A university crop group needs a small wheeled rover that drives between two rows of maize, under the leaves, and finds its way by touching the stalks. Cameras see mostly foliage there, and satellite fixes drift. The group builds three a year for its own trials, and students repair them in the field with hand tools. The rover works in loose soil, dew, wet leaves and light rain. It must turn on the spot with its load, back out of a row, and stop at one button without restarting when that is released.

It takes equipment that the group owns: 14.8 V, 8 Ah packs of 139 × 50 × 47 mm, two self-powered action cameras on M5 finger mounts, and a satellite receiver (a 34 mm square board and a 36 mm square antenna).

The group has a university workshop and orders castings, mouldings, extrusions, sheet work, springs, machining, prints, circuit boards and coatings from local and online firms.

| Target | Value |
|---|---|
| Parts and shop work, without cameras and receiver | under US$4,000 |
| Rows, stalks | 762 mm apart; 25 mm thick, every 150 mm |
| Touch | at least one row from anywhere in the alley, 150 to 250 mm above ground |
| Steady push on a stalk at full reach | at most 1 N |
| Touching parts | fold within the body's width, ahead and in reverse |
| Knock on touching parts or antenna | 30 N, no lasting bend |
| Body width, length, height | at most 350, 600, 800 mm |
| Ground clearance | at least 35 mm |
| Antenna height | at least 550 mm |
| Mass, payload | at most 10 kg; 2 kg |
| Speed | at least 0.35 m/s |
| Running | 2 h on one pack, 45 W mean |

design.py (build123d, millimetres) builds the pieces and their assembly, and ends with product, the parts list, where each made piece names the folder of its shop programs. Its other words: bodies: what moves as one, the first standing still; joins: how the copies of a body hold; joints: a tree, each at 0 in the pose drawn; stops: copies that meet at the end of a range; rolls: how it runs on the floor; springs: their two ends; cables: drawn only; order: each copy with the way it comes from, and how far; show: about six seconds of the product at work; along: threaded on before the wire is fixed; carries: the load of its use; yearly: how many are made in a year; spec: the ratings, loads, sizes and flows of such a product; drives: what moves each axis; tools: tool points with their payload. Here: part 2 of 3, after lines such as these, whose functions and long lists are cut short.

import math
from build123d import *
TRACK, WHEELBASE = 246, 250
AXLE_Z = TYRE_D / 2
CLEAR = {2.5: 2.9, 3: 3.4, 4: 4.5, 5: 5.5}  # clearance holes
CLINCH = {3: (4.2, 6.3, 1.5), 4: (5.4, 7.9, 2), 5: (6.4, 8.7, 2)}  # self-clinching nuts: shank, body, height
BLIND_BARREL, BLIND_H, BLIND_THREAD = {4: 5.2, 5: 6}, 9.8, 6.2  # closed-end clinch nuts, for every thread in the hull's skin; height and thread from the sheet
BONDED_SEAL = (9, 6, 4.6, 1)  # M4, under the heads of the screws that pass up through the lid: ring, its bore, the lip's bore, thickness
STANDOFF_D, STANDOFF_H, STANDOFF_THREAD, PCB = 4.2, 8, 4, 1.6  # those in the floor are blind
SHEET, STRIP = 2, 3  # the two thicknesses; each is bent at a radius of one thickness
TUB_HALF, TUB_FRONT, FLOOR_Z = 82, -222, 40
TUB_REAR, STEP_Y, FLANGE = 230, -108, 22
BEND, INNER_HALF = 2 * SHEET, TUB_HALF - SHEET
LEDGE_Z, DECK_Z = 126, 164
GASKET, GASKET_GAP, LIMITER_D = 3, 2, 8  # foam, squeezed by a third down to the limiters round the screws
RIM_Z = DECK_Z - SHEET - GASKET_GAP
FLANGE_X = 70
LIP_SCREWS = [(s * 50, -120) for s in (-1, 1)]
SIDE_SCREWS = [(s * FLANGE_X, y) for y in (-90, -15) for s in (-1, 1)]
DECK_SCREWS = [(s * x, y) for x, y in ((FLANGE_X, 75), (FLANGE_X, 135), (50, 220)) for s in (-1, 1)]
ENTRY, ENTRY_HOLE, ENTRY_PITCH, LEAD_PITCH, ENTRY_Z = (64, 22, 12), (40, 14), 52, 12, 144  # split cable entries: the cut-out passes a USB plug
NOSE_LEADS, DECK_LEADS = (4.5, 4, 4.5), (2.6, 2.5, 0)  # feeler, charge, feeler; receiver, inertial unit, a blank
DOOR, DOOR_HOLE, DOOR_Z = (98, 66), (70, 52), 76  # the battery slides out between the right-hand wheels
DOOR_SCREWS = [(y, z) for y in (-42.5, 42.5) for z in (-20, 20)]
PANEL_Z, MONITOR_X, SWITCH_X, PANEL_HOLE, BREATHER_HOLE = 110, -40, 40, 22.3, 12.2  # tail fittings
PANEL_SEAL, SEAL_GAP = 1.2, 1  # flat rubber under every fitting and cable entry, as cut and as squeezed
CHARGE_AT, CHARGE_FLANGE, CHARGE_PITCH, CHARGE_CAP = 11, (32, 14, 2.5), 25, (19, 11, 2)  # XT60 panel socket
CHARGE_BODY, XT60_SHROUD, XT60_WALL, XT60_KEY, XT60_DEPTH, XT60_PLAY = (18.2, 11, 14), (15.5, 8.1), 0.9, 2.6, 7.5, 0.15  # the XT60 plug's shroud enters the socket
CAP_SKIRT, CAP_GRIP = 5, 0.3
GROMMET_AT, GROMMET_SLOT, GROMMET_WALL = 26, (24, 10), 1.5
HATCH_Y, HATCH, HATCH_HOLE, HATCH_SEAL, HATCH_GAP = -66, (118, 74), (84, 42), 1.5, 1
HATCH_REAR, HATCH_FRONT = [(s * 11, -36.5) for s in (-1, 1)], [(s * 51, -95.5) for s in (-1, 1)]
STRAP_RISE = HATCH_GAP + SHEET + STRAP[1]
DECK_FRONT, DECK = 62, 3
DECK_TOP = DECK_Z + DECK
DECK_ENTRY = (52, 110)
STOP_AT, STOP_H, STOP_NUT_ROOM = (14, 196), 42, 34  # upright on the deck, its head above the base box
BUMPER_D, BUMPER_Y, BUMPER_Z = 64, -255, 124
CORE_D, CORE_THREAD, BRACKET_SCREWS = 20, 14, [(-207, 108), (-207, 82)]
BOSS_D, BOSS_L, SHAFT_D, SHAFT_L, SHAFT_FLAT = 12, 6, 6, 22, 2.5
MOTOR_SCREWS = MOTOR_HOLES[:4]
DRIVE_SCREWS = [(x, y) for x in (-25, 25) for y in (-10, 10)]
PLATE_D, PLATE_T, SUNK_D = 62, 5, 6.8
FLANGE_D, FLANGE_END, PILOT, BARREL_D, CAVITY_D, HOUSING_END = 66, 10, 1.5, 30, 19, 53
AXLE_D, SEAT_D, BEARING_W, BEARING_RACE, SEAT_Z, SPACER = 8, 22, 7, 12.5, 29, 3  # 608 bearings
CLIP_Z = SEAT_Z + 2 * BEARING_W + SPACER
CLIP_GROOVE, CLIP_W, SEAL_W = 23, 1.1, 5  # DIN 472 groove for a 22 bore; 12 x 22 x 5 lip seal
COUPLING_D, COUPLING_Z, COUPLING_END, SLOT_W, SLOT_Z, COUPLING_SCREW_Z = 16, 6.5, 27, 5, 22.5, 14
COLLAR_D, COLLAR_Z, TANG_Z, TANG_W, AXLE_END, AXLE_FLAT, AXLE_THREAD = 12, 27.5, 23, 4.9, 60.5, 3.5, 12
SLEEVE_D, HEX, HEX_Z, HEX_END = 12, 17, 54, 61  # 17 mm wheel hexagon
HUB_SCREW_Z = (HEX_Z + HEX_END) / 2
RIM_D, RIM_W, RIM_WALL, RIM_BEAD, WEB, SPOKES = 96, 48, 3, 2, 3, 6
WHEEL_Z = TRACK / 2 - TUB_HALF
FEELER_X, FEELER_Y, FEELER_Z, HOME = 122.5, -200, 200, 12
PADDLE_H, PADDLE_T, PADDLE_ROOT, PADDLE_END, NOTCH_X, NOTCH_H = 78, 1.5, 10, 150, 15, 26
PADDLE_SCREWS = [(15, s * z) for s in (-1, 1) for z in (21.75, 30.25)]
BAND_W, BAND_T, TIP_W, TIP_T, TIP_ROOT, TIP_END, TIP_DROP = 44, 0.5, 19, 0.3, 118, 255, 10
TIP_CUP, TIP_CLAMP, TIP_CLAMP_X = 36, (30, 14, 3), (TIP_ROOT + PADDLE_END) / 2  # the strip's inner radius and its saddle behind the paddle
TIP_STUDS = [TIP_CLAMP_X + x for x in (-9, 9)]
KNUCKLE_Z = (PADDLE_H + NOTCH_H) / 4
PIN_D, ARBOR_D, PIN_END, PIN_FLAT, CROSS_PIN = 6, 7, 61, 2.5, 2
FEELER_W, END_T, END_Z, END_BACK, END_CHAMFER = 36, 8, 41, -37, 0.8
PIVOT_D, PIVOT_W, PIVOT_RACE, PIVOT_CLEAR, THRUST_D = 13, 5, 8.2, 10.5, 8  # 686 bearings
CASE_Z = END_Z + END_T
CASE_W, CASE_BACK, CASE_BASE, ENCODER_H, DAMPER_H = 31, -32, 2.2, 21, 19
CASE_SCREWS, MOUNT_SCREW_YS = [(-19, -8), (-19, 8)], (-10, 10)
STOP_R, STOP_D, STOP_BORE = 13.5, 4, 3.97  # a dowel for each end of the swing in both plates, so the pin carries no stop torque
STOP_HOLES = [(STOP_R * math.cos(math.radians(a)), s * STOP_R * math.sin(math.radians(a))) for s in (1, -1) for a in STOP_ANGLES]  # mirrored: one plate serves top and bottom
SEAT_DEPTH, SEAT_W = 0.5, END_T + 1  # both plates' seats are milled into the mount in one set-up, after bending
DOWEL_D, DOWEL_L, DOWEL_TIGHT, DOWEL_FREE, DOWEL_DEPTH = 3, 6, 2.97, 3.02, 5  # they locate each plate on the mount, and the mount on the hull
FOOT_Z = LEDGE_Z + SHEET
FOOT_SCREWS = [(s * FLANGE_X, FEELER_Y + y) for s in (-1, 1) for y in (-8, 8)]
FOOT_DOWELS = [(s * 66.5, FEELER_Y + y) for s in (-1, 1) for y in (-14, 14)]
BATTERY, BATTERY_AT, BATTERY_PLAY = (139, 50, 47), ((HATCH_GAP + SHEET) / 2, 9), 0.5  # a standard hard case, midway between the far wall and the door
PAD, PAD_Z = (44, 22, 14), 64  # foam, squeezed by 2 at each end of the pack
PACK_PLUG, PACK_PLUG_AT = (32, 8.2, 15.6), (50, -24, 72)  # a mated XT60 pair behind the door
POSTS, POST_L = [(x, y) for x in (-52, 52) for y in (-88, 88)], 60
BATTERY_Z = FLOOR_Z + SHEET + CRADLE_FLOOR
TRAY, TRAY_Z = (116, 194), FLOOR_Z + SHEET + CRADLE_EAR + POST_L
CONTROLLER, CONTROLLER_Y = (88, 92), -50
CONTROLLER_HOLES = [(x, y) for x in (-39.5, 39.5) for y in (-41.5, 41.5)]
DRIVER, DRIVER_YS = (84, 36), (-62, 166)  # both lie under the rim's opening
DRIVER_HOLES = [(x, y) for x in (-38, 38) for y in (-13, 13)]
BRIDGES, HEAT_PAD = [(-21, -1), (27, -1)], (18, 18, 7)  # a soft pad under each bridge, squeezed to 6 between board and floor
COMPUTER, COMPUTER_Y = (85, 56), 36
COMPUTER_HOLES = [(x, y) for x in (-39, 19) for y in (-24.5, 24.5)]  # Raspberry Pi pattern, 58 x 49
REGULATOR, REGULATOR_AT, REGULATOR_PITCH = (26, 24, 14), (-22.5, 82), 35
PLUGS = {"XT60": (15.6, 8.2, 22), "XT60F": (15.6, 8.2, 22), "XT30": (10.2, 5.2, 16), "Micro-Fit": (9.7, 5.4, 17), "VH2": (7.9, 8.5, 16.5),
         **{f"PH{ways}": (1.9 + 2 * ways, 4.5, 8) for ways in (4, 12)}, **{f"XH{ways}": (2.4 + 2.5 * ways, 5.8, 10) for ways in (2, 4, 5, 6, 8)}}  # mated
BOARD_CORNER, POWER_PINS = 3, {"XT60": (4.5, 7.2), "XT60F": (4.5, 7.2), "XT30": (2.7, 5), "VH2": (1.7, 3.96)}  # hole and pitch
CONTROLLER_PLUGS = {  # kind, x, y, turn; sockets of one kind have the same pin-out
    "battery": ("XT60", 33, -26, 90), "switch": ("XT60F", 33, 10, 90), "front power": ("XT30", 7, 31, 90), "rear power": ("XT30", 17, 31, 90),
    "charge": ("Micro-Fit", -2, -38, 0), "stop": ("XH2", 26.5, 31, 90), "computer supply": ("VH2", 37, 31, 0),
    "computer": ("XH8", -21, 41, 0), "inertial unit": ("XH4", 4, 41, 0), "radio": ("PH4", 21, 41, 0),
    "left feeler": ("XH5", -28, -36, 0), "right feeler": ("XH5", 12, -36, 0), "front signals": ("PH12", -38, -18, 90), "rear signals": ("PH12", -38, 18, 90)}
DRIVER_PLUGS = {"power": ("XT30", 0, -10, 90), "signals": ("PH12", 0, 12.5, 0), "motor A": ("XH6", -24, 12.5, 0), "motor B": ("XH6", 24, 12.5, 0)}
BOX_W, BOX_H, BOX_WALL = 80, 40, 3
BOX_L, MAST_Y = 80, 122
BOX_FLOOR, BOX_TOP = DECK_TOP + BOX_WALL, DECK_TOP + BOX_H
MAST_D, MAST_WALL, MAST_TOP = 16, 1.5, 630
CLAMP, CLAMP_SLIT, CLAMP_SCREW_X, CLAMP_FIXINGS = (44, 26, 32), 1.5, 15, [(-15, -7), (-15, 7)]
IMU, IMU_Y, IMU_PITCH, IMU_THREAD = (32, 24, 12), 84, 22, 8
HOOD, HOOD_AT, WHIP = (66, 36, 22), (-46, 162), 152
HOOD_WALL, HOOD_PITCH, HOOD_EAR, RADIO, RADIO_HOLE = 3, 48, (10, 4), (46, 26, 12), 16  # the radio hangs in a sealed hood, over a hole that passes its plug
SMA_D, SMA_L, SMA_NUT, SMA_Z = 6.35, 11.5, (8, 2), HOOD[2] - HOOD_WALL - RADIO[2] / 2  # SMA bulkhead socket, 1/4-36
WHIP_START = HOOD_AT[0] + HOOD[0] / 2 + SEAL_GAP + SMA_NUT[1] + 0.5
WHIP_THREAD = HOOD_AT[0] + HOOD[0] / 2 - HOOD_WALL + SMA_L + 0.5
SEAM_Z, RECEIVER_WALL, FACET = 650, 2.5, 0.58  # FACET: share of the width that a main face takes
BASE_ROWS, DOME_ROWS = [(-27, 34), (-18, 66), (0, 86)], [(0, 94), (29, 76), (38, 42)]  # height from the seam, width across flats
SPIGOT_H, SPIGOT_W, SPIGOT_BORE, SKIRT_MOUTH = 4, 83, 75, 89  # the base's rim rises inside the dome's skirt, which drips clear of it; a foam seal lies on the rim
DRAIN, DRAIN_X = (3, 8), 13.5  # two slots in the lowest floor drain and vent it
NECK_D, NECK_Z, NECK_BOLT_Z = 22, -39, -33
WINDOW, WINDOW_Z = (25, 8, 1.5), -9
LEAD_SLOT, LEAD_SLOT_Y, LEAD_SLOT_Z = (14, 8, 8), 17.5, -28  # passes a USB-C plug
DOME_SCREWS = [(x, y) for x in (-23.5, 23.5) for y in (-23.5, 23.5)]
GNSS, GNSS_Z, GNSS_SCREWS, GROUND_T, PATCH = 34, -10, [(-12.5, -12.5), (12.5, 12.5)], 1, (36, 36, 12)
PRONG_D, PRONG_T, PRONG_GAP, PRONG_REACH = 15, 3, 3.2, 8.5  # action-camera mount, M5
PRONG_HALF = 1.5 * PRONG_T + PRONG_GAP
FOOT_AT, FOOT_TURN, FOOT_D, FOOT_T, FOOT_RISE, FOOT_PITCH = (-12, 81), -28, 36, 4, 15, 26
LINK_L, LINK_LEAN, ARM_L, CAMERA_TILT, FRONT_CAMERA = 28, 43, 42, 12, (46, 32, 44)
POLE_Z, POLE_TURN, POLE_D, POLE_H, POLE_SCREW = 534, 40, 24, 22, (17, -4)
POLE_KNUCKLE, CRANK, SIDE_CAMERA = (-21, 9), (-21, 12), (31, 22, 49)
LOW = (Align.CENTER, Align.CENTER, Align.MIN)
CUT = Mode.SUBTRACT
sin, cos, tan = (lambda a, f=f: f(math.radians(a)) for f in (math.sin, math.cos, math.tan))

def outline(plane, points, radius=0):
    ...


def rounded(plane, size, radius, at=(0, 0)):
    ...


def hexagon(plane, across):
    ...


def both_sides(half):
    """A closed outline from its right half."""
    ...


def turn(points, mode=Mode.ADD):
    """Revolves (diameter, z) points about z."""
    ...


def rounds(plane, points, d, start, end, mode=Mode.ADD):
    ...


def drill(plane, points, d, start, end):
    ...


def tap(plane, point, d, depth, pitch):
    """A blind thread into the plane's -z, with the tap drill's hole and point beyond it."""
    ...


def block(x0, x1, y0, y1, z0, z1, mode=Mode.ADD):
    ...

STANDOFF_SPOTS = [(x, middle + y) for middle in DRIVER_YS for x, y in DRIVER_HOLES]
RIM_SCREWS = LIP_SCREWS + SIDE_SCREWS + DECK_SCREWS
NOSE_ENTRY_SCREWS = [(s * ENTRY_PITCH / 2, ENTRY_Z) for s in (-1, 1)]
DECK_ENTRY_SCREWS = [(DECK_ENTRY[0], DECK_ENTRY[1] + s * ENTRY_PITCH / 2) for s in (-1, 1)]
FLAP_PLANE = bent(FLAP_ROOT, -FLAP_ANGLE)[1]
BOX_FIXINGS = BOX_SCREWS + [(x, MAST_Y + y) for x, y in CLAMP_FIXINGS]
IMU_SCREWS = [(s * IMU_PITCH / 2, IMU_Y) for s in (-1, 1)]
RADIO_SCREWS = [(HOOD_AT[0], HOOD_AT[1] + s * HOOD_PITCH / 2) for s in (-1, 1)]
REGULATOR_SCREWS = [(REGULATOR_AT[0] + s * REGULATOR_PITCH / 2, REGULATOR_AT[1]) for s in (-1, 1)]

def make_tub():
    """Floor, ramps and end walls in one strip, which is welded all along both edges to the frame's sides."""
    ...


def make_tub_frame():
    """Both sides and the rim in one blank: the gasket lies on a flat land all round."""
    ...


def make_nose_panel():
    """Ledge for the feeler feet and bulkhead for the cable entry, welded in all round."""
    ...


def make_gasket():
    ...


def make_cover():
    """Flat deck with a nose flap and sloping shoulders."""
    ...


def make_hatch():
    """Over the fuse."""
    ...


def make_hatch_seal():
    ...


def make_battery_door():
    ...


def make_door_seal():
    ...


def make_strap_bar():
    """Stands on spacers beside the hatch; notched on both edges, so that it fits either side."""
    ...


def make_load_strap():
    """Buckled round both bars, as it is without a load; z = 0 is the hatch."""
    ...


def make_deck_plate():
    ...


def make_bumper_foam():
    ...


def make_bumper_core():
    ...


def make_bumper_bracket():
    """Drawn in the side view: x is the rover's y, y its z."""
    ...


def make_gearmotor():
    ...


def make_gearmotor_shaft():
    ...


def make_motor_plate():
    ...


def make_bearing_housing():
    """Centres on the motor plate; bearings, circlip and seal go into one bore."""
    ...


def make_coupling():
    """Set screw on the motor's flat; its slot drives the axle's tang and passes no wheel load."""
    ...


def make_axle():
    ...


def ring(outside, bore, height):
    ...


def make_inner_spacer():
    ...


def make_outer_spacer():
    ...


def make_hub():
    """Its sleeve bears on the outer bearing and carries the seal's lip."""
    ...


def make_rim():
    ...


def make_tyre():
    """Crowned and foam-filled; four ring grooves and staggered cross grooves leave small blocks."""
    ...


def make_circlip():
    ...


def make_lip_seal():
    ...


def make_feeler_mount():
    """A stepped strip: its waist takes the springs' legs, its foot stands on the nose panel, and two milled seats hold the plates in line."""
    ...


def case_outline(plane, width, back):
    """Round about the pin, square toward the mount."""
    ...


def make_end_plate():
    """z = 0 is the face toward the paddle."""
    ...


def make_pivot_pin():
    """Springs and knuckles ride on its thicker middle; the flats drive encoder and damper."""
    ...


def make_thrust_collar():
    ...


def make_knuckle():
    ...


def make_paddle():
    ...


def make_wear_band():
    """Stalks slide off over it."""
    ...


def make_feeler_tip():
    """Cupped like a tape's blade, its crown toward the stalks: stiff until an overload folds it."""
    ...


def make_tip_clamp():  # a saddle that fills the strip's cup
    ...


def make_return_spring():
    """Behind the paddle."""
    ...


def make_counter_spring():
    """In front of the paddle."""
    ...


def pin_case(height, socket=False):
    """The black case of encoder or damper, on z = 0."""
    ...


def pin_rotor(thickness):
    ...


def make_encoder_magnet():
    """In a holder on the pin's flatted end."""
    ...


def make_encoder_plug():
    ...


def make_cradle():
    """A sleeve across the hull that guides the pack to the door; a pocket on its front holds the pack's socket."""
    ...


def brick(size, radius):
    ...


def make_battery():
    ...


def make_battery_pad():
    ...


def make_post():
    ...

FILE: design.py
TRAY_SPOTS = [(x, CONTROLLER_Y + y) for x, y in CONTROLLER_HOLES], [(x, COMPUTER_Y + y) for x, y in COMPUTER_HOLES]


def make_tray():
    with BuildPart() as tray:
        extrude(rounded(Plane.XY, TRAY, 5), SHEET)
        for y, size in ((CONTROLLER_Y, (56, 60)), (COMPUTER_Y, (40, 32))):
            extrude(rounded(Plane.XY, size, 8, (0 if y < 0 else -10, y)), SHEET, mode=CUT)
        drill(Plane.XY, POSTS, CLEAR[4], 0, SHEET)
        drill(Plane.XY, TRAY_SPOTS[0] + TRAY_SPOTS[1] + REGULATOR_SCREWS, STANDOFF_D, 0, SHEET)
    return tray.part


def bare_board(size, holes, plugs):
    with BuildPart() as board:
        extrude(rounded(Plane.XY, size, BOARD_CORNER), PCB)
        drill(Plane.XY, holes, 3.2, 0, PCB)
        for kind, x, y, a in plugs.values():
            if kind in POWER_PINS:
                d, pitch = POWER_PINS[kind]
                drill(Plane.XY, [(x + s * pitch / 2 * cos(a), y + s * pitch / 2 * sin(a)) for s in (-1, 1)], d, 0, PCB)
    return board.part


def make_controller_board():
    return bare_board(CONTROLLER, CONTROLLER_HOLES, CONTROLLER_PLUGS)


def make_driver_board():
    return bare_board(DRIVER, DRIVER_HOLES, DRIVER_PLUGS)


def make_plug(kind):
    """A board socket with its keyed plug."""
    w, d, h = PLUGS[kind]
    with BuildPart() as plug:
        extrude(outline(Plane.XY, [(-w / 2, -d / 2), (w / 2 - d / 4, -d / 2), (w / 2, -d / 4), (w / 2, d / 2), (-w / 2, d / 2)]), h)
    return plug.part


def make_computer():
    w, d = COMPUTER
    with BuildPart() as computer:
        extrude(rounded(Plane.XY, COMPUTER, 3), PCB)
        drill(Plane.XY, COMPUTER_HOLES, 2.7, 0, PCB)
        for y, width, height in ((-19, 14, 16), (-1, 14, 16), (17.75, 16, 13.5)):  # USB and network sockets
            block(w / 2 - 17, w / 2 + 2, y - width / 2, y + width / 2, PCB, PCB + height)
        for x in (-31, -16.5, -3):  # power and monitor sockets
            block(x - 4, x + 4, -d / 2 - 1, -d / 2 + 6, PCB, PCB + 3.2)
        block(-35, 15, d / 2 - 6, d / 2 - 1, PCB, PCB + 8.5)  # pin header
        block(-23, -3, -6, 14, PCB, PCB + 3)  # processor and its fins
        for k in range(5):
            block(-23 + 4.7 * k, -21.8 + 4.7 * k, -6, 14, PCB + 3, PCB + 11)
    return computer.part


def make_regulator():
    with BuildPart() as regulator:
        extrude(rounded(Plane.XY, REGULATOR, 2), REGULATOR[2])
        extrude(rounded(Plane.XY, (REGULATOR_PITCH + 7, 10), 3), 2)
        drill(Plane.XY, [(s * REGULATOR_PITCH / 2, 0) for s in (-1, 1)], CLEAR[3], 0, 2)
    return regulator.part


def make_stop_button():
    with BuildPart() as button:
        turn([(0, -14), (22, -14), (22, 0), (30, 0), (30, 14), (20, 17), (20, STOP_H - 14), (40, STOP_H - 13), (40, STOP_H - 7), (30, STOP_H - 2), (0, STOP_H)])
    return button.part


def make_stop_contact():
    """Ring nut and contact block under the deck."""
    with BuildPart() as contact:
        rounds(Plane.XY, [(0, 0)], 29, -14, 0)
        block(-14, 14, -10, 10, -34, -14)
        drill(Plane.XY, [(0, 0)], 22, -13, 0)
    return contact.part


def make_monitor_socket():
    with BuildPart() as socket:
        turn([(0, -18), (22, -18), (22, 0), (28, 0), (28, 3), (25, 3), (25, 9), (23, 10), (0, 10)])
        block(-7.5, 7.5, -3, 3, 3, 10, CUT)
    return socket.part


def make_monitor_cap():
    with BuildPart() as cap:
        turn([(24, 3), (28, 3), (28, 11), (26, 12.5), (0, 12.5), (0, 10), (24, 10)])
    return cap.part


def make_rocker_switch():
    with BuildPart() as switch:
        turn([(0, -18), (22, -18), (22, 0), (28, 0), (28, 2), (25, 3.5), (0, 3.5)])
        block(-3.9, 3.9, -2.4, 2.4, -25, -18)
        extrude(outline(Plane.XZ, [(-8.3, 3.5), (8.3, 3.5), (8.3, 6.6), (-8.3, 4.5)]), 5, both=True)
    return switch.part


def make_breather():
    with BuildPart() as breather:
        turn([(0, -10), (12, -10), (12, 0), (16, 0), (16, 5), (13, 6), (0, 6)])
        extrude(hexagon(Plane.XY, 16), 3)
    return breather.part


def make_cable_entry(leads):
    """A frame in two halves, with a slit insert for each lead: the leads go in with their plugs on."""
    l, w, h = ENTRY
    spots = [((k - 1) * LEAD_PITCH, 0) for k in range(len(leads))]
    with BuildPart() as entry:
        extrude(rounded(Plane.XY, ENTRY, 4), h)
        block(-l, l, -0.2, 0.2, h - 0.5, h, CUT)
        for spot, d in zip(spots, leads):
            extrude(rounded(Plane.XY.offset(h - 1), (LEAD_PITCH - 1, LEAD_PITCH), 1, spot), 2)
            if d:
                drill(Plane.XY, [spot], d, 0, h + 1)
        drill(Plane.XY, [(s * ENTRY_PITCH / 2, 0) for s in (-1, 1)], CLEAR[4], 0, h)
    return entry.part


def make_entry_seal():
    with BuildPart() as seal:
        extrude(rounded(Plane.XY, ENTRY, 4), PANEL_SEAL)
        extrude(rounded(Plane.XY, ENTRY_HOLE, 2), PANEL_SEAL, mode=CUT)
        drill(Plane.XY, [(s * ENTRY_PITCH / 2, 0) for s in (-1, 1)], CLEAR[4], 0, PANEL_SEAL)
    return seal.part


def xt60(z, grow):
    """The outside of an XT60 plug's shroud, grown all round; two cut corners key it."""
    x, y, key = XT60_SHROUD[1] / 2 + grow, XT60_SHROUD[0] / 2 + grow, XT60_KEY + grow * (2 - math.sqrt(2))
    return outline(Plane.XY.offset(z), both_sides([(x, -y), (x, y - key), (x - key, y)]))


def make_charge_socket():
    """A groove round its two contacts takes the plug's shroud."""
    top = CHARGE_FLANGE[2]
    with BuildPart() as socket:
        extrude(rounded(Plane.XY, CHARGE_FLANGE[1::-1], 3), top)
        extrude(rounded(Plane.XY, CHARGE_BODY[1::-1], 1), -CHARGE_BODY[2])
        extrude(xt60(top - XT60_DEPTH, XT60_PLAY), XT60_DEPTH, mode=CUT)
        extrude(xt60(top - XT60_DEPTH, -XT60_WALL - XT60_PLAY), XT60_DEPTH)
        drill(Plane.XY, [(0, s * POWER_PINS["XT60"][1] / 2) for s in (-1, 1)], 3.5, top - XT60_DEPTH, top)
        drill(Plane.XY, [(0, s * CHARGE_PITCH / 2) for s in (-1, 1)], CLEAR[2.5], 0, top)
    return socket.part


def make_charge_cap():
    """Its skirt is squeezed in the socket's groove, behind a lead-in."""
    with BuildPart() as cap:
        loft([xt60(0, XT60_PLAY + CAP_GRIP), xt60(1 - CAP_SKIRT, XT60_PLAY + CAP_GRIP), xt60(-CAP_SKIRT, 0)], ruled=True)
        extrude(xt60(0, -XT60_WALL), -CAP_SKIRT, mode=CUT)
        extrude(rounded(Plane.XY, CHARGE_CAP[1::-1], 1.5), CHARGE_CAP[2])
        fillet(cap.edges().group_by(Axis.Z)[-1], 0.8)
    return cap.part


def make_grommet():
    (l, w), wall = GROMMET_SLOT, GROMMET_WALL
    with BuildPart() as grommet:
        extrude(rounded(Plane.XY, (w, l), 4), SHEET)
        for z in (-wall, SHEET):
            extrude(rounded(Plane.XY.offset(z), (w + 2 * wall, l + 2 * wall), 4 + wall), wall)
        extrude(rounded(Plane.XY, (w - 2 * wall, l - 2 * wall), 4 - wall), 5, both=True, mode=CUT)
    return grommet.part


# ================================================================ mast and receiver
FOOT_SPOTS = [(FOOT_AT[0] + s * FOOT_PITCH / 2 * cos(FOOT_TURN), FOOT_AT[1] + s * FOOT_PITCH / 2 * sin(FOOT_TURN)) for s in (-1, 1)]


def make_base_box():
    with BuildPart() as box:
        block(-BOX_W / 2, BOX_W / 2, DECK_FRONT, DECK_FRONT + BOX_L, DECK_TOP, BOX_TOP)
        block(BOX_WALL - BOX_W / 2, BOX_W / 2 - BOX_WALL, DECK_FRONT, DECK_FRONT + BOX_L, BOX_FLOOR, BOX_TOP - BOX_WALL, CUT)
        drill(Plane.XY, [(0, MAST_Y)], MAST_D + 0.25, BOX_TOP - BOX_WALL, BOX_TOP)
        drill(Plane.XY, FOOT_SPOTS, 3, BOX_TOP - BOX_WALL, BOX_TOP)
        drill(Plane.XY, BOX_FIXINGS + IMU_SCREWS, CLEAR[4], DECK_TOP, BOX_FLOOR)
    return box.part


def make_mast_clamp():
    w, d, h = CLAMP
    with BuildPart() as clamp:
        extrude(rounded(Plane.XY, CLAMP, 3), h)
        turn([(0, 0), (MAST_D, 0), (MAST_D, h - 0.5), (MAST_D + 1, h), (0, h)], CUT)
        block(0, w, -CLAMP_SLIT / 2, CLAMP_SLIT / 2, 0, h, CUT)
        drill(Plane.ZX, [(h / 2, CLAMP_SCREW_X)], CLEAR[4], 0, d)
        drill(Plane.ZX, [(h / 2, CLAMP_SCREW_X)], 4, -d, 0)
        for spot in CLAMP_FIXINGS:
            tap(Plane(spot, z_dir=(0, 0, -1)), (0, 0), 4, 11, 0.7)
    return clamp.part


def make_mast():
    with BuildPart() as mast:
        add(ring(MAST_D, MAST_D - 2 * MAST_WALL, MAST_TOP - BOX_FLOOR))
        drill(Plane.ZX, [(SEAM_Z + NECK_BOLT_Z - BOX_FLOOR, 0)], CLEAR[3], -MAST_D, MAST_D)
    return mast.part


def facets(z, width):
    a, b = width / 2, FACET * width / 2
    return outline(Plane.XY.offset(z), both_sides([(b, -a), (a, -b), (a, b), (b, a)]))


def window_plane():
    (z0, w0), (z1, w1) = BASE_ROWS[1:]
    lean = (w1 - w0) / 2 / (z1 - z0)
    return Plane((0, -w1 / 2 - lean * WINDOW_Z, WINDOW_Z), (1, 0, 0), (0, -1, -lean))


def make_receiver_base():
    """z = 0 is the seam."""
    (z0, w0), (z1, w1), _ = BASE_ROWS
    wall, socket, rows = RECEIVER_WALL, MAST_TOP - SEAM_Z, BASE_ROWS + [(SPIGOT_H, SPIGOT_W)]
    with BuildPart() as base:
        loft([facets(*row) for row in rows], ruled=True)
        loft([facets(z0 + wall, w0 - wall), facets(z1 + wall / 2, w1 - 1.7 * wall), facets(-2 * wall, SPIGOT_BORE), facets(SPIGOT_H, SPIGOT_BORE)], ruled=True, mode=CUT)
        rounds(Plane.XY, DOME_SCREWS, 10, z0, 0)
        rounds(Plane.XY, GNSS_SCREWS, 7, z0, GNSS_Z)
        loft([facets(*row) for row in rows], ruled=True, mode=Mode.INTERSECT)
        for s in (-1, 1):
            extrude(rounded(Plane.XY.offset(z0), DRAIN, 1, (s * DRAIN_X, 0)), wall + 1, mode=CUT)
        rounds(Plane.XY, [(0, 0)], NECK_D, NECK_Z, socket + wall)
        drill(Plane.XY, [(0, 0)], MAST_D + 0.3, NECK_Z, socket)
        for s in (-1, 1):  # flats for the cross bolt
            block(-NECK_D, NECK_D, s * (NECK_D / 2 - 1), s * NECK_D, NECK_Z, z0 - 1, CUT)
        drill(Plane.ZX, [(NECK_BOLT_Z, 0)], CLEAR[3], -NECK_D, NECK_D)
        drill(Plane.XY, DOME_SCREWS, CLEAR[3], z0, 0)
        drill(Plane.XY, DOME_SCREWS, 6.2, z0, -4)
        drill(Plane.XY, GNSS_SCREWS, 2.3, GNSS_Z - 9, GNSS_Z)
        outlet = Plane.XY.offset(LEAD_SLOT_Z)
        extrude(rounded(outlet, (LEAD_SLOT[0] + 4, LEAD_SLOT[1] + 4), 4, (0, LEAD_SLOT_Y)), LEAD_SLOT[2])
        extrude(rounded(outlet, LEAD_SLOT, 2, (0, LEAD_SLOT_Y)), LEAD_SLOT[2], mode=CUT)
        extrude(rounded(window_plane(), (WINDOW[0] + 0.4, WINDOW[1] + 0.4), 1), -WINDOW[2], mode=CUT)
        extrude(rounded(window_plane(), (WINDOW[0] - 4, WINDOW[1] - 4), 1), -2 * wall, mode=CUT)
    return base.part


def make_lead_grommet():
    """It goes round the receiver's lead."""
    l, w, h = LEAD_SLOT
    with BuildPart() as grommet:
        extrude(rounded(Plane.XY, (l + 0.4, w + 0.4), 2.2), h)
        extrude(rounded(Plane.XY, (l + 3, w + 3), 3.5), -1)
        drill(Plane.XY, [(0, 0)], DECK_LEADS[0], -1, h)
    return grommet.part


def make_receiver_dome():
    """Its bosses stop on the ground plane when its ledge has squeezed the seal by a third."""
    (z0, _), (z1, w1), (z2, w2) = DOME_ROWS
    wall, ledge = RECEIVER_WALL, SPIGOT_H + HATCH_GAP
    with BuildPart() as dome:
        loft([facets(*row) for row in DOME_ROWS], ruled=True)
        loft([facets(ledge + wall, SPIGOT_W + 1), facets(z1 - wall / 2, w1 - 1.7 * wall), facets(z2 - wall, w2 - wall)], ruled=True, mode=CUT)
        loft([facets(z0, SKIRT_MOUTH), facets(ledge, SPIGOT_W)], ruled=True, mode=CUT)
        extrude(facets(ledge, SPIGOT_BORE), wall, mode=CUT)
        rounds(Plane.XY, DOME_SCREWS, 8, GROUND_T, z2)
        loft([facets(*row) for row in DOME_ROWS], ruled=True, mode=Mode.INTERSECT)
        drill(Plane.XY, DOME_SCREWS, 2.3, GROUND_T, 12)
    return dome.part


def make_receiver_seal():
    with BuildPart() as seal:
        extrude(facets(0, SPIGOT_W - 0.5), HATCH_SEAL)
        extrude(facets(0, SPIGOT_BORE), HATCH_SEAL, mode=CUT)
    return seal.part


def make_ground_plane():
    with BuildPart() as plane:
        extrude(facets(0, SPIGOT_BORE - 1), GROUND_T)
        drill(Plane.XY, DOME_SCREWS, CLEAR[3], 0, GROUND_T)
        drill(Plane.XY, [(0, 0)], 6, 0, GROUND_T)
    return plane.part


def make_status_window():
    with BuildPart() as window:
        extrude(rounded(Plane.XY, WINDOW, 1), -WINDOW[2])
    return window.part


def make_receiver_module():
    with BuildPart() as module:
        extrude(rounded(Plane.XY, (GNSS, GNSS), 2), PCB)
        block(-8.5, 8.5, -11, 11, PCB, PCB + 2.4)
        drill(Plane.XY, GNSS_SCREWS, 3.2, 0, PCB)
    return module.part


def make_inertial_unit():
    with BuildPart() as unit:
        extrude(rounded(Plane.XY, IMU, 3), IMU[2])
        drill(Plane.XY, [(s * IMU_PITCH / 2, 0) for s in (-1, 1)], 4, 0, IMU_THREAD)
    return unit.part


HOOD_ROOM = [size - 2 * HOOD_WALL for size in HOOD[:2]]


def make_radio_hood():
    """z = 0 is the deck, on which its ears stop when its rim has squeezed the seal by a third."""
    (l, w, h), (ear, thick) = HOOD, HOOD_EAR
    with BuildPart() as hood:
        extrude(rounded(Plane.XY, (ear, HOOD_PITCH + ear), 3), thick)
        block(-l, l, -w / 2 - 0.5, w / 2 + 0.5, 0, HATCH_GAP, CUT)
        extrude(rounded(Plane.XY.offset(HATCH_GAP), HOOD, 4), h - HATCH_GAP)
        fillet(hood.edges().group_by(Axis.Z)[-1], 2)
        extrude(rounded(Plane.XY, HOOD_ROOM, 1), h - HOOD_WALL, mode=CUT)
        drill(Plane.XY, [(0, s * HOOD_PITCH / 2) for s in (-1, 1)], CLEAR[4], 0, thick)
        drill(Plane.YZ, [(0, SMA_Z)], SMA_D + 0.3, 0, l)
    return hood.part


def make_radio_seal():
    with BuildPart() as seal:
        extrude(rounded(Plane.XY, HOOD, 4), HATCH_SEAL)
        extrude(rounded(Plane.XY, [size - 2 for size in HOOD_ROOM], 2), HATCH_SEAL, mode=CUT)
    return seal.part


def make_radio_grommet():
    wall = GROMMET_WALL
    bore, lip = RADIO_HOLE - 2 * wall, RADIO_HOLE + 2 * wall
    with BuildPart() as grommet:
        turn([(bore, -wall), (lip, -wall), (lip, 0), (RADIO_HOLE, 0), (RADIO_HOLE, SHEET), (lip, SHEET), (lip, SHEET + wall), (bore, SHEET + wall)])
    return grommet.part


def make_radio():  # the origin is the root of its antenna socket
    l, _, h = RADIO
    with BuildPart() as radio:
        extrude(rounded(Plane.XY.offset(-h / 2), RADIO, 1, (-l / 2, 0)), h)
        rounds(Plane.YZ, [(0, 0)], SMA_D, 0, SMA_L)
    return radio.part


def make_whip():
    """Its elbow lies behind the mast."""
    with BuildPart() as whip:
        turn([(0, -5), (10, -5), (10, 20), (7, 30), (5, WHIP - 2), (3, WHIP), (0, WHIP)])
        rounds(Plane.YZ, [(0, 0)], 9, WHIP_START, 0)
        drill(Plane.YZ, [(0, 0)], SMA_D, WHIP_START, WHIP_THREAD)
    return whip.part


# ================================================================ camera mounts
def prongs(at, count, reach=PRONG_REACH + 1):
    """Fingers about the plane's z, rooted toward its +x; three have a pocket for the nut on -z."""
    pitch = PRONG_T + PRONG_GAP
    for k in range(count):
        plane = at.offset((k - (count - 1) / 2) * pitch - PRONG_T / 2)
        extrude(case_outline(Plane(plane.origin, -plane.x_dir, plane.z_dir), PRONG_D, -reach), PRONG_T)
    if count == 3:
        nut_pocket(at, PRONG_HALF)
    drill(at, [(0, 0)], 5.3, -PRONG_HALF, PRONG_HALF)


def nut_pocket(at, face):
    rounds(at, [(0, 0)], 13, -face - 4, -face)
    extrude(hexagon(at.offset(-face), 8.2), -4, mode=CUT)


FOOT_KNUCKLE = Plane((0, 0, FOOT_RISE), (0, 0, -1), (0, 1, 0))
ARM_ELBOW, ARM_HEAD = Plane((0, 0, 0), (0, 0, 1), (0, 1, 0)), Plane((0, 0, ARM_L), (0, 0, -1), (1, 0, 0))
POLE_PRONGS = Plane((POLE_KNUCKLE[0], 0, POLE_KNUCKLE[1]), (1, 0, 0), (0, 1, 0))
POLE_EARS = Plane((POLE_SCREW[0], 0, POLE_SCREW[1]), (-1, 0, 0), (0, -1, 0))
CRANK_HEAD = Plane((CRANK[0], 0, CRANK[1]), (1, 0, 0), (0, 0, 1))


def make_camera_foot():
    with BuildPart() as foot:
        turn([(0, 0), (FOOT_D, 0), (FOOT_D, FOOT_T - 1), (FOOT_D - 2, FOOT_T), (0, FOOT_T)])
        prongs(FOOT_KNUCKLE, 3, FOOT_RISE - 1)
        with Locations(*[(s * FOOT_PITCH / 2, 0, FOOT_T) for s in (-1, 1)]):
            CounterSinkHole(CLEAR[3] / 2, SUNK_D / 2, counter_sink_angle=90)
    return foot.part


def make_camera_link():
    with BuildPart() as link:
        block(-PRONG_D / 2, PRONG_D / 2, -PRONG_T - PRONG_GAP / 2, PRONG_T + PRONG_GAP / 2, PRONG_REACH, LINK_L - PRONG_REACH)
        prongs(ARM_ELBOW, 2)
        prongs(Plane((0, 0, LINK_L), (0, 0, -1), (0, 1, 0)), 2)
    return link.part


def make_camera_arm():
    with BuildPart() as arm:
        block(-PRONG_HALF, PRONG_HALF, -PRONG_HALF, PRONG_HALF, PRONG_REACH, ARM_L - PRONG_REACH)
        prongs(ARM_ELBOW, 3)
        prongs(ARM_HEAD, 3)
    return arm.part


def make_pole_clamp():
    with BuildPart() as clamp:
        Cylinder(POLE_D / 2, POLE_H)
        block(-POLE_D / 2, 0, -PRONG_HALF, PRONG_HALF, POLE_KNUCKLE[1] - PRONG_D / 2 - 4, POLE_KNUCKLE[1] + PRONG_D / 2)
        prongs(POLE_PRONGS, 3, -POLE_KNUCKLE[0] - POLE_D / 2 + 1)
        extrude(case_outline(Plane(POLE_EARS.origin, -POLE_EARS.x_dir, POLE_EARS.z_dir), 14, -POLE_SCREW[0]), PRONG_HALF, both=True)
        nut_pocket(POLE_EARS, PRONG_HALF)
        drill(POLE_EARS, [(0, 0)], 5.3, -PRONG_HALF, PRONG_HALF)
        drill(Plane.XY, [(0, 0)], MAST_D + 0.1, -POLE_H, POLE_H)
        block(0, 2 * POLE_D, -1, 1, -POLE_H, POLE_H, CUT)
    return clamp.part


def make_side_link():
    """Cranked, with its two knuckles square to each other."""
    x, z = CRANK
    with BuildPart() as link:
        block(x + PRONG_REACH, -PRONG_REACH, -PRONG_D / 2, PRONG_D / 2, -PRONG_D / 2, z + PRONG_HALF)
        prongs(Plane((0, 0, 0), (-1, 0, 0), (0, 1, 0)), 2)
        prongs(CRANK_HEAD, 3)
    return link.part


def make_thumb_screw():
    with BuildPart() as screw:
        turn([(0, -20), (4.2, -20), (5, -19.6), (5, 0), (9, 0), (8, 14), (0, 14)])
        extrude(rounded(Plane.XY.offset(14), (13, 8), 3.5), 9)
    return screw.part


def make_front_camera():
    w, d, h = FRONT_CAMERA
    floor = PRONG_REACH + 1
    with BuildPart() as camera:
        block(-w / 2, w / 2, -d / 2, d / 2, floor, floor + h)
        fillet(camera.edges(), 4)
        prongs(Plane((0, 0, 0), (0, 0, 1), (1, 0, 0)), 2, floor + 1)
        front = Plane.XZ.offset(d / 2)
        extrude(rounded(front, (24, 24), 4, (-6, floor + h - 17)), 4)
        drill(front, [(-6, floor + h - 17)], 17, 2.5, 4)
        extrude(rounded(front, (14, 6), 1, (-8, floor + 8)), -0.6, mode=CUT)
        rounds(Plane.XY, [(9, 0)], 10, floor + h, floor + h + 1)
    return camera.part


SIDE_X = -PRONG_REACH - 1 - SIDE_CAMERA[0] / 2
SIDE_FRONT = Plane.XZ.offset(SIDE_CAMERA[1] / 2)
SIDE_LENS, SIDE_SCREEN = (SIDE_X - 2, 11), (SIDE_X - 2, -11)


def make_side_camera():
    """On its side: lens above, screen below."""
    w, d, h = SIDE_CAMERA
    with BuildPart() as camera:
        with Locations((SIDE_X, 0, 0)):
            Box(w, d, h)
        fillet(camera.edges(), 3)
        prongs(Plane((0, 0, 0), (-1, 0, 0), (0, 0, 1)), 2, PRONG_REACH + 2)
        extrude(rounded(SIDE_FRONT, (20, 20), 3, SIDE_LENS), 4)
        extrude(rounded(SIDE_FRONT.offset(4), (15, 15), 2, SIDE_LENS), -1, mode=CUT)
        extrude(rounded(SIDE_FRONT, (18, 18), 2, SIDE_SCREEN), -1, mode=CUT)
    return camera.part


def make_pane(size, at, proud):
    with BuildPart() as pane:
        extrude(rounded(SIDE_FRONT.offset(proud), (size, size), 2, at), -1)
    return pane.part


# ================================================================ standard parts
HEADS = {"ISO4762": {3: (5.5, 3, 2.5), 4: (7, 4, 3)}, "ISO7380": {4: (7.6, 2.2, 2.5), 5: (9.5, 2.75, 3)},
         "ISO7045": {2.5: (5, 2.1, 0), 3: (5.6, 2.4, 0)}, "TAPPING": {2.9: (5.5, 2.4, 0)}, "ISO10642": {3: (6.72, 1.86, 2)}, "ISO4026": {4: (4, 0, 2)}}  # head, height, key


def make_screw(standard, d, length):
    head, height, key = HEADS[standard][d]
    point = (0.6, 2.3) if standard == "TAPPING" else (0.77 * d, 0.12 * d)
    shank = [(0, -length), (point[0], -length), (d, point[1] - length)]
    top = 0 if standard in ("ISO10642", "ISO4026") else height
    shape = {"ISO4762": [(d, 0), (head, 0), (head, 0.9 * height), (0.9 * head, height)], "ISO10642": [(d, -height), (head, 0)], "ISO4026": [(d, 0)],
             "ISO7380": [(d, 0), (head, 0), (head, 0.15 * height), (0.8 * head, 0.62 * height), (0.45 * head, height)]}
    with BuildPart() as screw:
        turn(shank + shape.get(standard, [(d, 0), (head, 0), (head, 0.45 * height), (0.57 * head, height)]) + [(0, top)])
        if key:
            extrude(hexagon(Plane.XY.offset(top), key), -0.4 * d, mode=CUT)
        else:
            block(-0.45 * d, 0.45 * d, -0.35, 0.35, top - 1.3, top, CUT)
            block(-0.35, 0.35, -0.45 * d, 0.45 * d, top - 1.3, top, CUT)
    return screw.part


def make_nut(d, across, height, collar=0):
    with BuildPart() as nut:
        extrude(hexagon(Plane.XY, across), height)
        if collar:
            rounds(Plane.XY, [(0, 0)], 0.92 * across, height, height + collar)
        Hole(d / 2)
    return nut.part


def make_clinch_nut(d):
    shank, body, height = CLINCH[d]
    with BuildPart() as nut:
        turn([(d, -0.9), (shank, -0.9), (shank, 0), (body, 0), (body, height), (d, height)])
    return nut.part


def make_blind_nut(d):
    shank, body, height = CLINCH[d]
    barrel, core = BLIND_BARREL[d], 0.8 * d
    with BuildPart() as nut:
        turn([(d, -0.9), (shank, -0.9), (shank, 0), (body, 0), (body, height), (barrel, height), (barrel, BLIND_H - 0.5), (barrel - 1, BLIND_H), (0, BLIND_H),
              (0, BLIND_H - 1), (core, BLIND_H - 2), (core, BLIND_THREAD), (d, BLIND_THREAD)])
    return nut.part


def make_blind_standoff():
    with BuildPart() as standoff:
        Cylinder(STANDOFF_D / 2, STANDOFF_H, align=LOW)
        tap(Plane.XY.offset(STANDOFF_H), (0, 0), 3, STANDOFF_THREAD, 0.5)
    return standoff.part


def make_seal_lip():
    """The rubber in a bonded seal's ring, which stands proud of it on both faces."""
    _, outside, bore, t = BONDED_SEAL
    with BuildPart() as lip:
        turn([(bore, -0.1), (outside, 0), (outside, t), (bore, t + 0.1)])
    return lip.part


def make_dowel(d, length):
    with BuildPart() as dowel:
        Cylinder(d / 2, length, align=LOW)
        chamfer(dowel.edges().filter_by(GeomType.CIRCLE), d / 10)
    return dowel.part


def make_spring_pin(d, length):
    with BuildPart() as pin:
        add(ring(d + 0.06, 0.6 * d, length))
        block(0, d, -0.1, 0.1, 0, length, CUT)
    return pin.part


# ================================================================ places
def at(x, y, z, up=(0, 0, 1), right=None):
    return Location(Plane((x, y, z), right or ((1, 0, 0) if abs(up[0]) < 0.5 else (0, 1, 0)), up))


DOWN, FORWARD, REARWARD, UP = (0, 0, -1), (0, -1, 0), (0, 1, 0), (0, 0, 1)
CORNERS = [(s, e) for e in (-1, 1) for s in (-1, 1)]
DRIVES = [at(s * TUB_HALF, e * WHEELBASE / 2, AXLE_Z, (s, 0, 0), (0, s, 0)) for s, e in CORNERS]
FEELERS = [Pos(s * FEELER_X, FEELER_Y, FEELER_Z) * Rot(0, 0, 90 - 90 * s) for s in (-1, 1)]
PADDLES = [Pos(s * FEELER_X, FEELER_Y, FEELER_Z) * Rot(0, 0, s * HOME) * Rot(0, 90 - 90 * s, 0) for s in (-1, 1)]
TIPS = [p * Pos(0, 0, -s * TIP_DROP) for s, p in zip((-1, 1), PADDLES)]
SLEEVE, SLEEVES = (6.5, NOSE_LEADS[0], 28), [at(s * 70, FEELER_Y, 249, (-s * cos(58), 0, -sin(58)), (0, 1, 0)) for s in (-1, 1)]  # on the feelers' leads
ENDS = (Rot(0, 0, 0), Rot(180, 0, 0))  # a feeler's upper and lower half
PLATES = [f * e * Pos(0, 0, END_Z) * Rot(180, 0, 0) for f in FEELERS for e in ENDS]
PLATE_STOPS = [[STOP_HOLES[j] for j in pair] for pair in ((0, 3), (2, 1), (2, 1), (0, 3))]  # the rear dowel, then the front one
DRIVERS = [Pos(0, y, FLOOR_Z + STANDOFF_H) * Rot(0, 0, 180) for y in DRIVER_YS]
CONTROLLER_AT, COMPUTER_AT = Pos(0, CONTROLLER_Y, TRAY_Z + STANDOFF_H), Pos(0, COMPUTER_Y, TRAY_Z + STANDOFF_H)
SOCKETS = [(name, kind, CONTROLLER_AT * Pos(x, y, PCB) * Rot(0, 0, a), "Controller board-1") for name, (kind, x, y, a) in CONTROLLER_PLUGS.items()]
SOCKETS += [(f"{end} driver {name}", kind, DRIVERS[k] * Pos(x, y, PCB) * Rot(0, 0, a), f"Driver board-{k + 1}")
            for k, end in enumerate(("front", "rear")) for name, (kind, x, y, a) in DRIVER_PLUGS.items()]
FLAP_AT, RECEIVER = Location(FLAP_PLANE), Pos(0, MAST_Y, SEAM_Z)
FOOT = Pos(*FOOT_AT, BOX_TOP) * Rot(0, 0, FOOT_TURN)
LINK = FOOT * Pos(0, 0, FOOT_RISE) * Rot(0, LINK_LEAN, 0)
ARM = LINK * Pos(0, 0, LINK_L) * Rot(0, -LINK_LEAN, 0)
FRONT_AT = ARM * Pos(0, 0, ARM_L) * Rot(CAMERA_TILT, 0, 0)
POLE = Pos(0, MAST_Y, POLE_Z) * Rot(0, 0, POLE_TURN)
SIDE_LINK = POLE * Pos(POLE_PRONGS.origin)
SIDE_AT = SIDE_LINK * Pos(CRANK_HEAD.origin) * Rot(0, 0, -POLE_TURN)
KNUCKLES = [FOOT * Location(FOOT_KNUCKLE), ARM * Location(ARM_ELBOW), ARM * Location(ARM_HEAD), POLE * Location(POLE_PRONGS), SIDE_LINK * Location(CRANK_HEAD), POLE * Location(POLE_EARS)]
ON_SEAL, UNDER = Pos(0, 0, SEAL_GAP), Pos(0, 0, -SEAL_GAP)
ENTRIES = [at(0, STEP_Y - SHEET, ENTRY_Z, FORWARD) * ON_SEAL, Pos(*DECK_ENTRY, DECK_TOP) * Rot(0, 0, 90) * ON_SEAL]
MONITOR_AT, SWITCH_AT, BREATHER_AT = (at(x, TUB_REAR, PANEL_Z, REARWARD) * ON_SEAL for x in (MONITOR_X, SWITCH_X, 0))
BUTTON_AT = Pos(*STOP_AT, DECK_TOP) * ON_SEAL
DOOR_AT = at(TUB_HALF, 0, DOOR_Z, (1, 0, 0))
LID_SEALS = [at(x, y, DECK_Z - SHEET, DOWN) for x, y in BOX_FIXINGS + IMU_SCREWS]
LID_SCREWS = [seal * Pos(0, 0, BONDED_SEAL[3]) for seal in LID_SEALS]
SMA_AT = at(HOOD_AT[0] + HOOD[0] / 2, HOOD_AT[1], DECK_TOP + SMA_Z, (1, 0, 0))

SIDE_NUTS = {s: [d * at(x, y, -SHEET, DOWN) for d, (side, _) in zip(DRIVES, CORNERS) if side == s for x, y in DRIVE_SCREWS]
             + [at(s * INNER_HALF, y, z, (-s, 0, 0)) for y, z in BRACKET_SCREWS] for s in (-1, 1)}
NUTS_M4 = {"left side": SIDE_NUTS[-1], "right side": SIDE_NUTS[1] + [DOOR_AT * at(y, z, -SHEET, DOWN) for y, z in DOOR_SCREWS],
           "rim": [at(x, y, RIM_Z - SHEET, DOWN) for x, y in SIDE_SCREWS + DECK_SCREWS], "bulkhead": [at(x, STEP_Y, z, REARWARD) for x, z in NOSE_ENTRY_SCREWS],
           "cover": [at(x, y, DECK_Z - SHEET, DOWN) for x, y in HATCH_FRONT + HATCH_REAR + DECK_ENTRY_SCREWS + RADIO_SCREWS]}


def copies(part, places):
    return [place * part for place in places]


def sockets(kind):
    return copies(make_plug(kind), [place for _, k, place, _ in SOCKETS if k == kind])


if __name__ == "__main__":
    here = [Location()]
    sides = (-1, 1)
    bearings = [d * Pos(0, 0, SEAT_Z + k * (BEARING_W + SPACER)) for d in DRIVES for k in (0, 1)]
    pivots = [p * Pos(0, 0, -PIVOT_W) for p in PLATES]
    hatch_top = DECK_Z + HATCH_GAP + SHEET
    board_top = STANDOFF_H + PCB
    assembly = Compound(children=[
        Location() * make_tub(),  # Tub-1
        Location() * make_tub_frame(),  # Tub frame-1
        Location() * make_nose_panel(),  # Nose panel-1
        Pos(0, 0, RIM_Z) * make_gasket(),  # Gasket-1
        Location() * make_cover(),  # Cover-1
        Pos(0, 0, DECK_Z) * make_hatch_seal(),  # Hatch seal-1
        Pos(0, 0, DECK_Z + HATCH_GAP) * make_hatch(),  # Hatch-1
        DOOR_AT * make_door_seal(),  # Door seal-1
        DOOR_AT * Pos(0, 0, HATCH_GAP) * make_battery_door(),  # Battery door-1
        *copies(ring(LIMITER_D, 4.3, GASKET_GAP), [Pos(x, y, RIM_Z) for x, y in RIM_SCREWS]),  # Gasket limiter
        *copies(ring(LIMITER_D, 4.3, HATCH_GAP), [Pos(x, y, DECK_Z) for x, y in HATCH_FRONT + HATCH_REAR] + [DOOR_AT * Pos(y, z, 0) for y, z in DOOR_SCREWS]),  # Hatch limiter
        Pos(0, 0, DECK_Z) * make_deck_plate(),  # Deck plate-1
        *copies(make_blind_nut(4), sum(NUTS_M4.values(), [])),  # Clinch nut M4
        *copies(make_clinch_nut(4), [at(x, y, RIM_Z - SHEET, DOWN) for x, y in LIP_SCREWS]),  # Lip nut
        *copies(make_blind_nut(5), [at(x, y, LEDGE_Z, DOWN) for x, y in FOOT_SCREWS]),  # Clinch nut M5
        *copies(make_screw("ISO7380", 4, 8), [Pos(x, y, hatch_top) for x, y in HATCH_FRONT] + [DOOR_AT * Pos(y, z, HATCH_GAP + SHEET) for y, z in DOOR_SCREWS]),  # Panel screw
        *copies(make_screw("ISO7380", 4, 10), [Pos(x, y, DECK_Z) for x, y in LIP_SCREWS]),  # Cover screw
        *copies(make_screw("ISO7380", 4, 8), [Pos(x, y, hatch_top) for x, y in HATCH_REAR]),  # Hatch screw
        *copies(ring(LIMITER_D, 4.3, STRAP_RISE), [Pos(x, y, DECK_Z) for x, y in SIDE_SCREWS]),  # Strap spacer
        *copies(make_strap_bar(), [Pos(s * FLANGE_X, 0, DECK_Z + STRAP_RISE) for s in sides]),  # Strap bar
        Pos(0, HATCH_Y, hatch_top) * make_load_strap(),  # Load strap-1
        *copies(make_screw("ISO7380", 4, 16), [Pos(x, y, DECK_Z + STRAP_RISE + STRIP) for x, y in SIDE_SCREWS]),  # Strap screw
        *copies(make_screw("ISO7380", 4, 12), [Pos(x, y, DECK_TOP) for x, y in DECK_SCREWS]),  # Deck screw
        *copies(make_entry_seal(), [e * UNDER for e in ENTRIES]),  # Entry seal
        ENTRIES[0] * make_cable_entry(NOSE_LEADS),  # Nose entry-1
        ENTRIES[1] * make_cable_entry(DECK_LEADS),  # Deck entry-1
        *copies(make_screw("ISO7380", 4, 20), [e * Pos(s * ENTRY_PITCH / 2, 0, ENTRY[2]) for e in ENTRIES for s in sides]),  # Entry screw
        FLAP_AT * Pos(GROMMET_AT, 0, 0) * make_grommet(),  # Grommet-1
        FLAP_AT * Pos(CHARGE_AT, 0, SHEET) * make_charge_socket(),  # Charge socket-1
        FLAP_AT * Pos(CHARGE_AT, 0, SHEET + CHARGE_FLANGE[2]) * make_charge_cap(),  # Charge cap-1
        *copies(make_screw("ISO7045", 2.5, 8), [FLAP_AT * at(CHARGE_AT, s * CHARGE_PITCH / 2, 0, DOWN) for s in sides]),  # Socket screw
        *copies(make_nut(2.5, 5, 2), [FLAP_AT * Pos(CHARGE_AT, s * CHARGE_PITCH / 2, SHEET + CHARGE_FLANGE[2]) for s in sides]),  # Socket nut
        at(0, BUMPER_Y, BUMPER_Z, (1, 0, 0)) * make_bumper_foam(),  # Bumper foam-1
        at(0, BUMPER_Y, BUMPER_Z, (1, 0, 0)) * make_bumper_core(),  # Bumper core-1
        *copies(make_bumper_bracket(), [at(x, 0, 0, (1, 0, 0)) for x in (-TUB_HALF - STRIP, TUB_HALF)]),  # Bumper bracket
        *copies(make_screw("ISO7380", 4, 8), [at(s * (TUB_HALF + STRIP), y, z, (s, 0, 0)) for s in sides for y, z in BRACKET_SCREWS]),  # Bracket screw
        *copies(make_screw("ISO7380", 5, 12), [at(s * (TUB_HALF + STRIP), BUMPER_Y, BUMPER_Z, (s, 0, 0)) for s in sides]),  # Core screw
        *copies(make_gearmotor(), DRIVES),  # Gearmotor
        *copies(make_gearmotor_shaft(), DRIVES),  # Gearmotor shaft
        *copies(make_motor_plate(), DRIVES),  # Motor plate
        *copies(make_screw("ISO10642", 3, 8), [d * Pos(x, y, PLATE_T - 0.04) for d in DRIVES for x, y in MOTOR_SCREWS]),  # Motor screw
        *copies(make_coupling(), DRIVES),  # Coupling
        *copies(make_screw("ISO4026", 4, 5), [d * at(0, flat + 5, z, (0, 1, 0)) for d in DRIVES for flat, z in ((SHAFT_FLAT, COUPLING_SCREW_Z), (AXLE_FLAT, HUB_SCREW_Z))]),  # Set screw
        *copies(make_bearing_housing(), DRIVES),  # Bearing housing
        *copies(make_screw("ISO4762", 4, 16), [d * Pos(x, y, FLANGE_END) for d in DRIVES for x, y in DRIVE_SCREWS]),  # Housing screw
        *copies(ring(SEAT_D, BEARING_RACE + 0.2, BEARING_W), bearings),  # Axle bearing outer ring
        *copies(ring(BEARING_RACE, AXLE_D, BEARING_W), bearings),  # Axle bearing inner ring
        *copies(make_outer_spacer(), [d * Pos(0, 0, SEAT_Z + BEARING_W) for d in DRIVES]),  # Outer spacer
        *copies(make_inner_spacer(), [d * Pos(0, 0, SEAT_Z + BEARING_W) for d in DRIVES]),  # Inner spacer
        *copies(make_circlip(), [d * Pos(0, 0, CLIP_Z) for d in DRIVES]),  # Circlip
        *copies(make_lip_seal(), [d * Pos(0, 0, HOUSING_END - SEAL_W) for d in DRIVES]),  # Lip seal
        *copies(make_axle(), DRIVES),  # Axle
        *copies(make_hub(), DRIVES),  # Hub
        *copies(make_rim(), DRIVES),  # Rim
        *copies(make_tyre(), [d * Pos(0, 0, WHEEL_Z) for d in DRIVES]),  # Tyre
        *copies(ring(12, 4.3, 1), [d * Pos(0, 0, HEX_END + WEB) for d in DRIVES]),  # Wheel washer
        *copies(make_screw("ISO7380", 4, 12), [d * Pos(0, 0, HEX_END + WEB + 1) for d in DRIVES]),  # Wheel screw
        *copies(make_feeler_mount(), FEELERS),  # Feeler mount
        *copies(make_screw("ISO7380", 5, 10), [Pos(x, y, FOOT_Z + STRIP) for x, y in FOOT_SCREWS]),  # Mount screw
        *copies(make_dowel(DOWEL_D, DOWEL_L), [Pos(x, y, FOOT_Z + STRIP - DOWEL_L) for x, y in FOOT_DOWELS]),  # Foot dowel
        *copies(make_dowel(DOWEL_D, DOWEL_L), [p * at(END_BACK + SEAT_DEPTH - STRIP, 0, -END_T / 2, (1, 0, 0)) for p in PLATES]),  # Plate dowel
        *copies(make_end_plate(), PLATES),  # End plate
        *copies(make_screw("ISO7045", 3, 8), [p * at(END_BACK + SEAT_DEPTH - STRIP, y, -END_T / 2, (-1, 0, 0)) for p in PLATES for y in MOUNT_SCREW_YS]),  # Plate screw
        *copies(make_dowel(STOP_D, 12), [p * Pos(x, y, -7) for p, stops in zip(PLATES, PLATE_STOPS) for x, y in stops]),  # Stop pin
        *copies(ring(PIVOT_D, PIVOT_RACE + 0.2, PIVOT_W), pivots),  # Pivot bearing outer ring
        *copies(ring(PIVOT_RACE, PIN_D, PIVOT_W), pivots),  # Pivot bearing inner ring
        *copies(make_pivot_pin(), PADDLES),  # Pivot pin
        *copies(make_thrust_collar(), PLATES),  # Thrust collar
        *copies(make_knuckle(), [p * Pos(0, 0, s * k * KNUCKLE_Z) for s, p in zip(sides, PADDLES) for k in (1, -1)]),  # Knuckle
        *copies(make_spring_pin(CROSS_PIN, 10), [p * at(0, -5, s * k * KNUCKLE_Z, REARWARD) for s, p in zip(sides, PADDLES) for k in (1, -1)]),  # Cross pin
        *copies(make_paddle(), [PADDLES[0] * ENDS[1], PADDLES[1]]),  # Paddle
        *copies(make_screw("ISO7045", 3, 6), [p * at(x, -PADDLE_T / 2, z, FORWARD) for p in PADDLES for x, z in PADDLE_SCREWS]),  # Paddle screw
        *copies(make_wear_band(), PADDLES),  # Wear band
        *copies(make_feeler_tip(), TIPS),  # Feeler tip
        *copies(make_tip_clamp(), TIPS),  # Tip clamp
        *copies(make_dowel(3, 8), [t * at(x, -PADDLE_T / 2, 0, REARWARD) for t in TIPS for x in TIP_STUDS]),  # Tip stud
        *copies(make_nut(3, 5.5, 2.4), [t * at(x, PADDLE_T / 2 + TIP_T + TIP_CLAMP[2], 0, REARWARD) for t in TIPS for x in TIP_STUDS]),  # Tip nut
        *copies(make_return_spring(), [FEELERS[0] * ENDS[1], FEELERS[1]]),  # Return spring
        *copies(make_counter_spring(), [FEELERS[0], FEELERS[1] * ENDS[1]]),  # Counter spring
        *copies(pin_case(ENCODER_H, socket=True), [f * Pos(0, 0, CASE_Z) for f in FEELERS]),  # Encoder
        *copies(make_encoder_magnet(), [p * Rot(0, 90 - 90 * s, 0) * Pos(0, 0, CASE_Z) for s, p in zip(sides, PADDLES)]),  # Encoder magnet
        *copies(make_encoder_plug(), [f * Pos(0, 0, CASE_Z) for f in FEELERS]),  # Encoder plug
        *copies(ring(*SLEEVE), SLEEVES),  # Lead sleeve
        *copies(pin_case(DAMPER_H), [f * ENDS[1] * Pos(0, 0, CASE_Z) for f in FEELERS]),  # Damper
        *copies(pin_rotor(6), [p * Rot(0, 90 + 90 * s, 0) * Pos(0, 0, CASE_Z) for s, p in zip(sides, PADDLES)]),  # Damper rotor
        *copies(make_screw("ISO4762", 3, 16), [f * e * Pos(x, y, CASE_Z + 10) for f in FEELERS for e in ENDS for x, y in CASE_SCREWS]),  # Case screw
        *copies(make_dowel(4, 12), [Pos(x, y, FLOOR_Z) for x, y in POSTS]),  # Stud
        Pos(0, 0, FLOOR_Z + SHEET) * make_cradle(),  # Cradle-1
        Pos(*BATTERY_AT, BATTERY_Z) * make_battery(),  # Battery-1
        *copies(make_battery_pad(), [at(x, BATTERY_AT[1], PAD_Z, (-s, 0, 0)) for s, x in zip(sides, (-INNER_HALF, TUB_HALF + HATCH_GAP))]),  # Battery pad
        Pos(*PACK_PLUG_AT) * Pos(0, 0, -PACK_PLUG[2] / 2) * brick(PACK_PLUG, 1),  # Battery plug-1
        *copies(make_post(), [Pos(x, y, TRAY_Z - POST_L) for x, y in POSTS]),  # Post
        Pos(0, 0, TRAY_Z) * make_tray(),  # Tray-1
        *copies(make_screw("ISO7380", 4, 10), [Pos(x, y, TRAY_Z + SHEET) for x, y in POSTS]),  # Tray screw
        *copies(make_blind_standoff(), [Pos(x, y, FLOOR_Z) for x, y in STANDOFF_SPOTS]),  # Floor standoff
        *copies(ring(STANDOFF_D, 3, STANDOFF_H), [Pos(x, y, TRAY_Z) for x, y in TRAY_SPOTS[0]]),  # Standoff M3
        *copies(ring(STANDOFF_D, 2.5, STANDOFF_H), [Pos(x, y, TRAY_Z) for x, y in TRAY_SPOTS[1]]),  # Computer standoff
        *copies(make_clinch_nut(3), [at(x, y, TRAY_Z, DOWN) for x, y in REGULATOR_SCREWS]),  # Clinch nut M3
        *copies(brick(HEAT_PAD, 1), [d * Pos(x, y, SHEET - STANDOFF_H) for d in DRIVERS for x, y in BRIDGES]),  # Heat pad
        *copies(make_driver_board(), DRIVERS),  # Driver board
        *copies(make_screw("ISO7045", 3, 5), [Pos(x, y, FLOOR_Z + board_top) for x, y in STANDOFF_SPOTS]),  # Driver screw
        CONTROLLER_AT * make_controller_board(),  # Controller board-1
        COMPUTER_AT * make_computer(),  # Computer-1
        Pos(*REGULATOR_AT, TRAY_Z + SHEET) * make_regulator(),  # Regulator-1
        *copies(make_screw("ISO7045", 3, 6), [Pos(x, y, TRAY_Z + board_top) for x, y in TRAY_SPOTS[0]] + [Pos(x, y, TRAY_Z + SHEET + 2) for x, y in REGULATOR_SCREWS]),  # Board screw
        *copies(make_screw("ISO7045", 2.5, 6), [Pos(x, y, TRAY_Z + board_top) for x, y in TRAY_SPOTS[1]]),  # Computer screw
        *sockets("XT60"),  # Plug XT60
        *sockets("XT60F"),  # Plug XT60F
        *sockets("XT30"),  # Plug XT30
        *sockets("Micro-Fit"),  # Plug Micro-Fit
        *sockets("VH2"),  # Plug VH2
        *sockets("PH4"),  # Plug PH4
        *sockets("XH2"),  # Plug XH2
        *sockets("XH4"),  # Plug XH4
        *sockets("XH5"),  # Plug XH5
        *sockets("XH6"),  # Plug XH6
        *sockets("XH8"),  # Plug XH8
        *sockets("PH12"),  # Plug PH12
        *copies(ring(28, 22, PANEL_SEAL), [fitting * UNDER for fitting in (MONITOR_AT, SWITCH_AT, BUTTON_AT)]),  # Panel seal
        BREATHER_AT * UNDER * ring(16, 12, PANEL_SEAL),  # Breather seal-1
        BUTTON_AT * make_stop_button(),  # Stop button-1
        Pos(*STOP_AT, DECK_Z) * make_stop_contact(),  # Stop contact-1
        MONITOR_AT * make_monitor_socket(),  # Monitor socket-1
        MONITOR_AT * make_monitor_cap(),  # Monitor cap-1
        at(MONITOR_X, TUB_REAR - SHEET, PANEL_Z, FORWARD) * make_nut(22, 26, 4),  # Monitor nut-1
        SWITCH_AT * make_rocker_switch(),  # Main switch-1
        at(SWITCH_X, TUB_REAR - SHEET, PANEL_Z, FORWARD) * make_nut(22, 26, 4),  # Switch nut-1
        BREATHER_AT * make_breather(),  # Breather-1
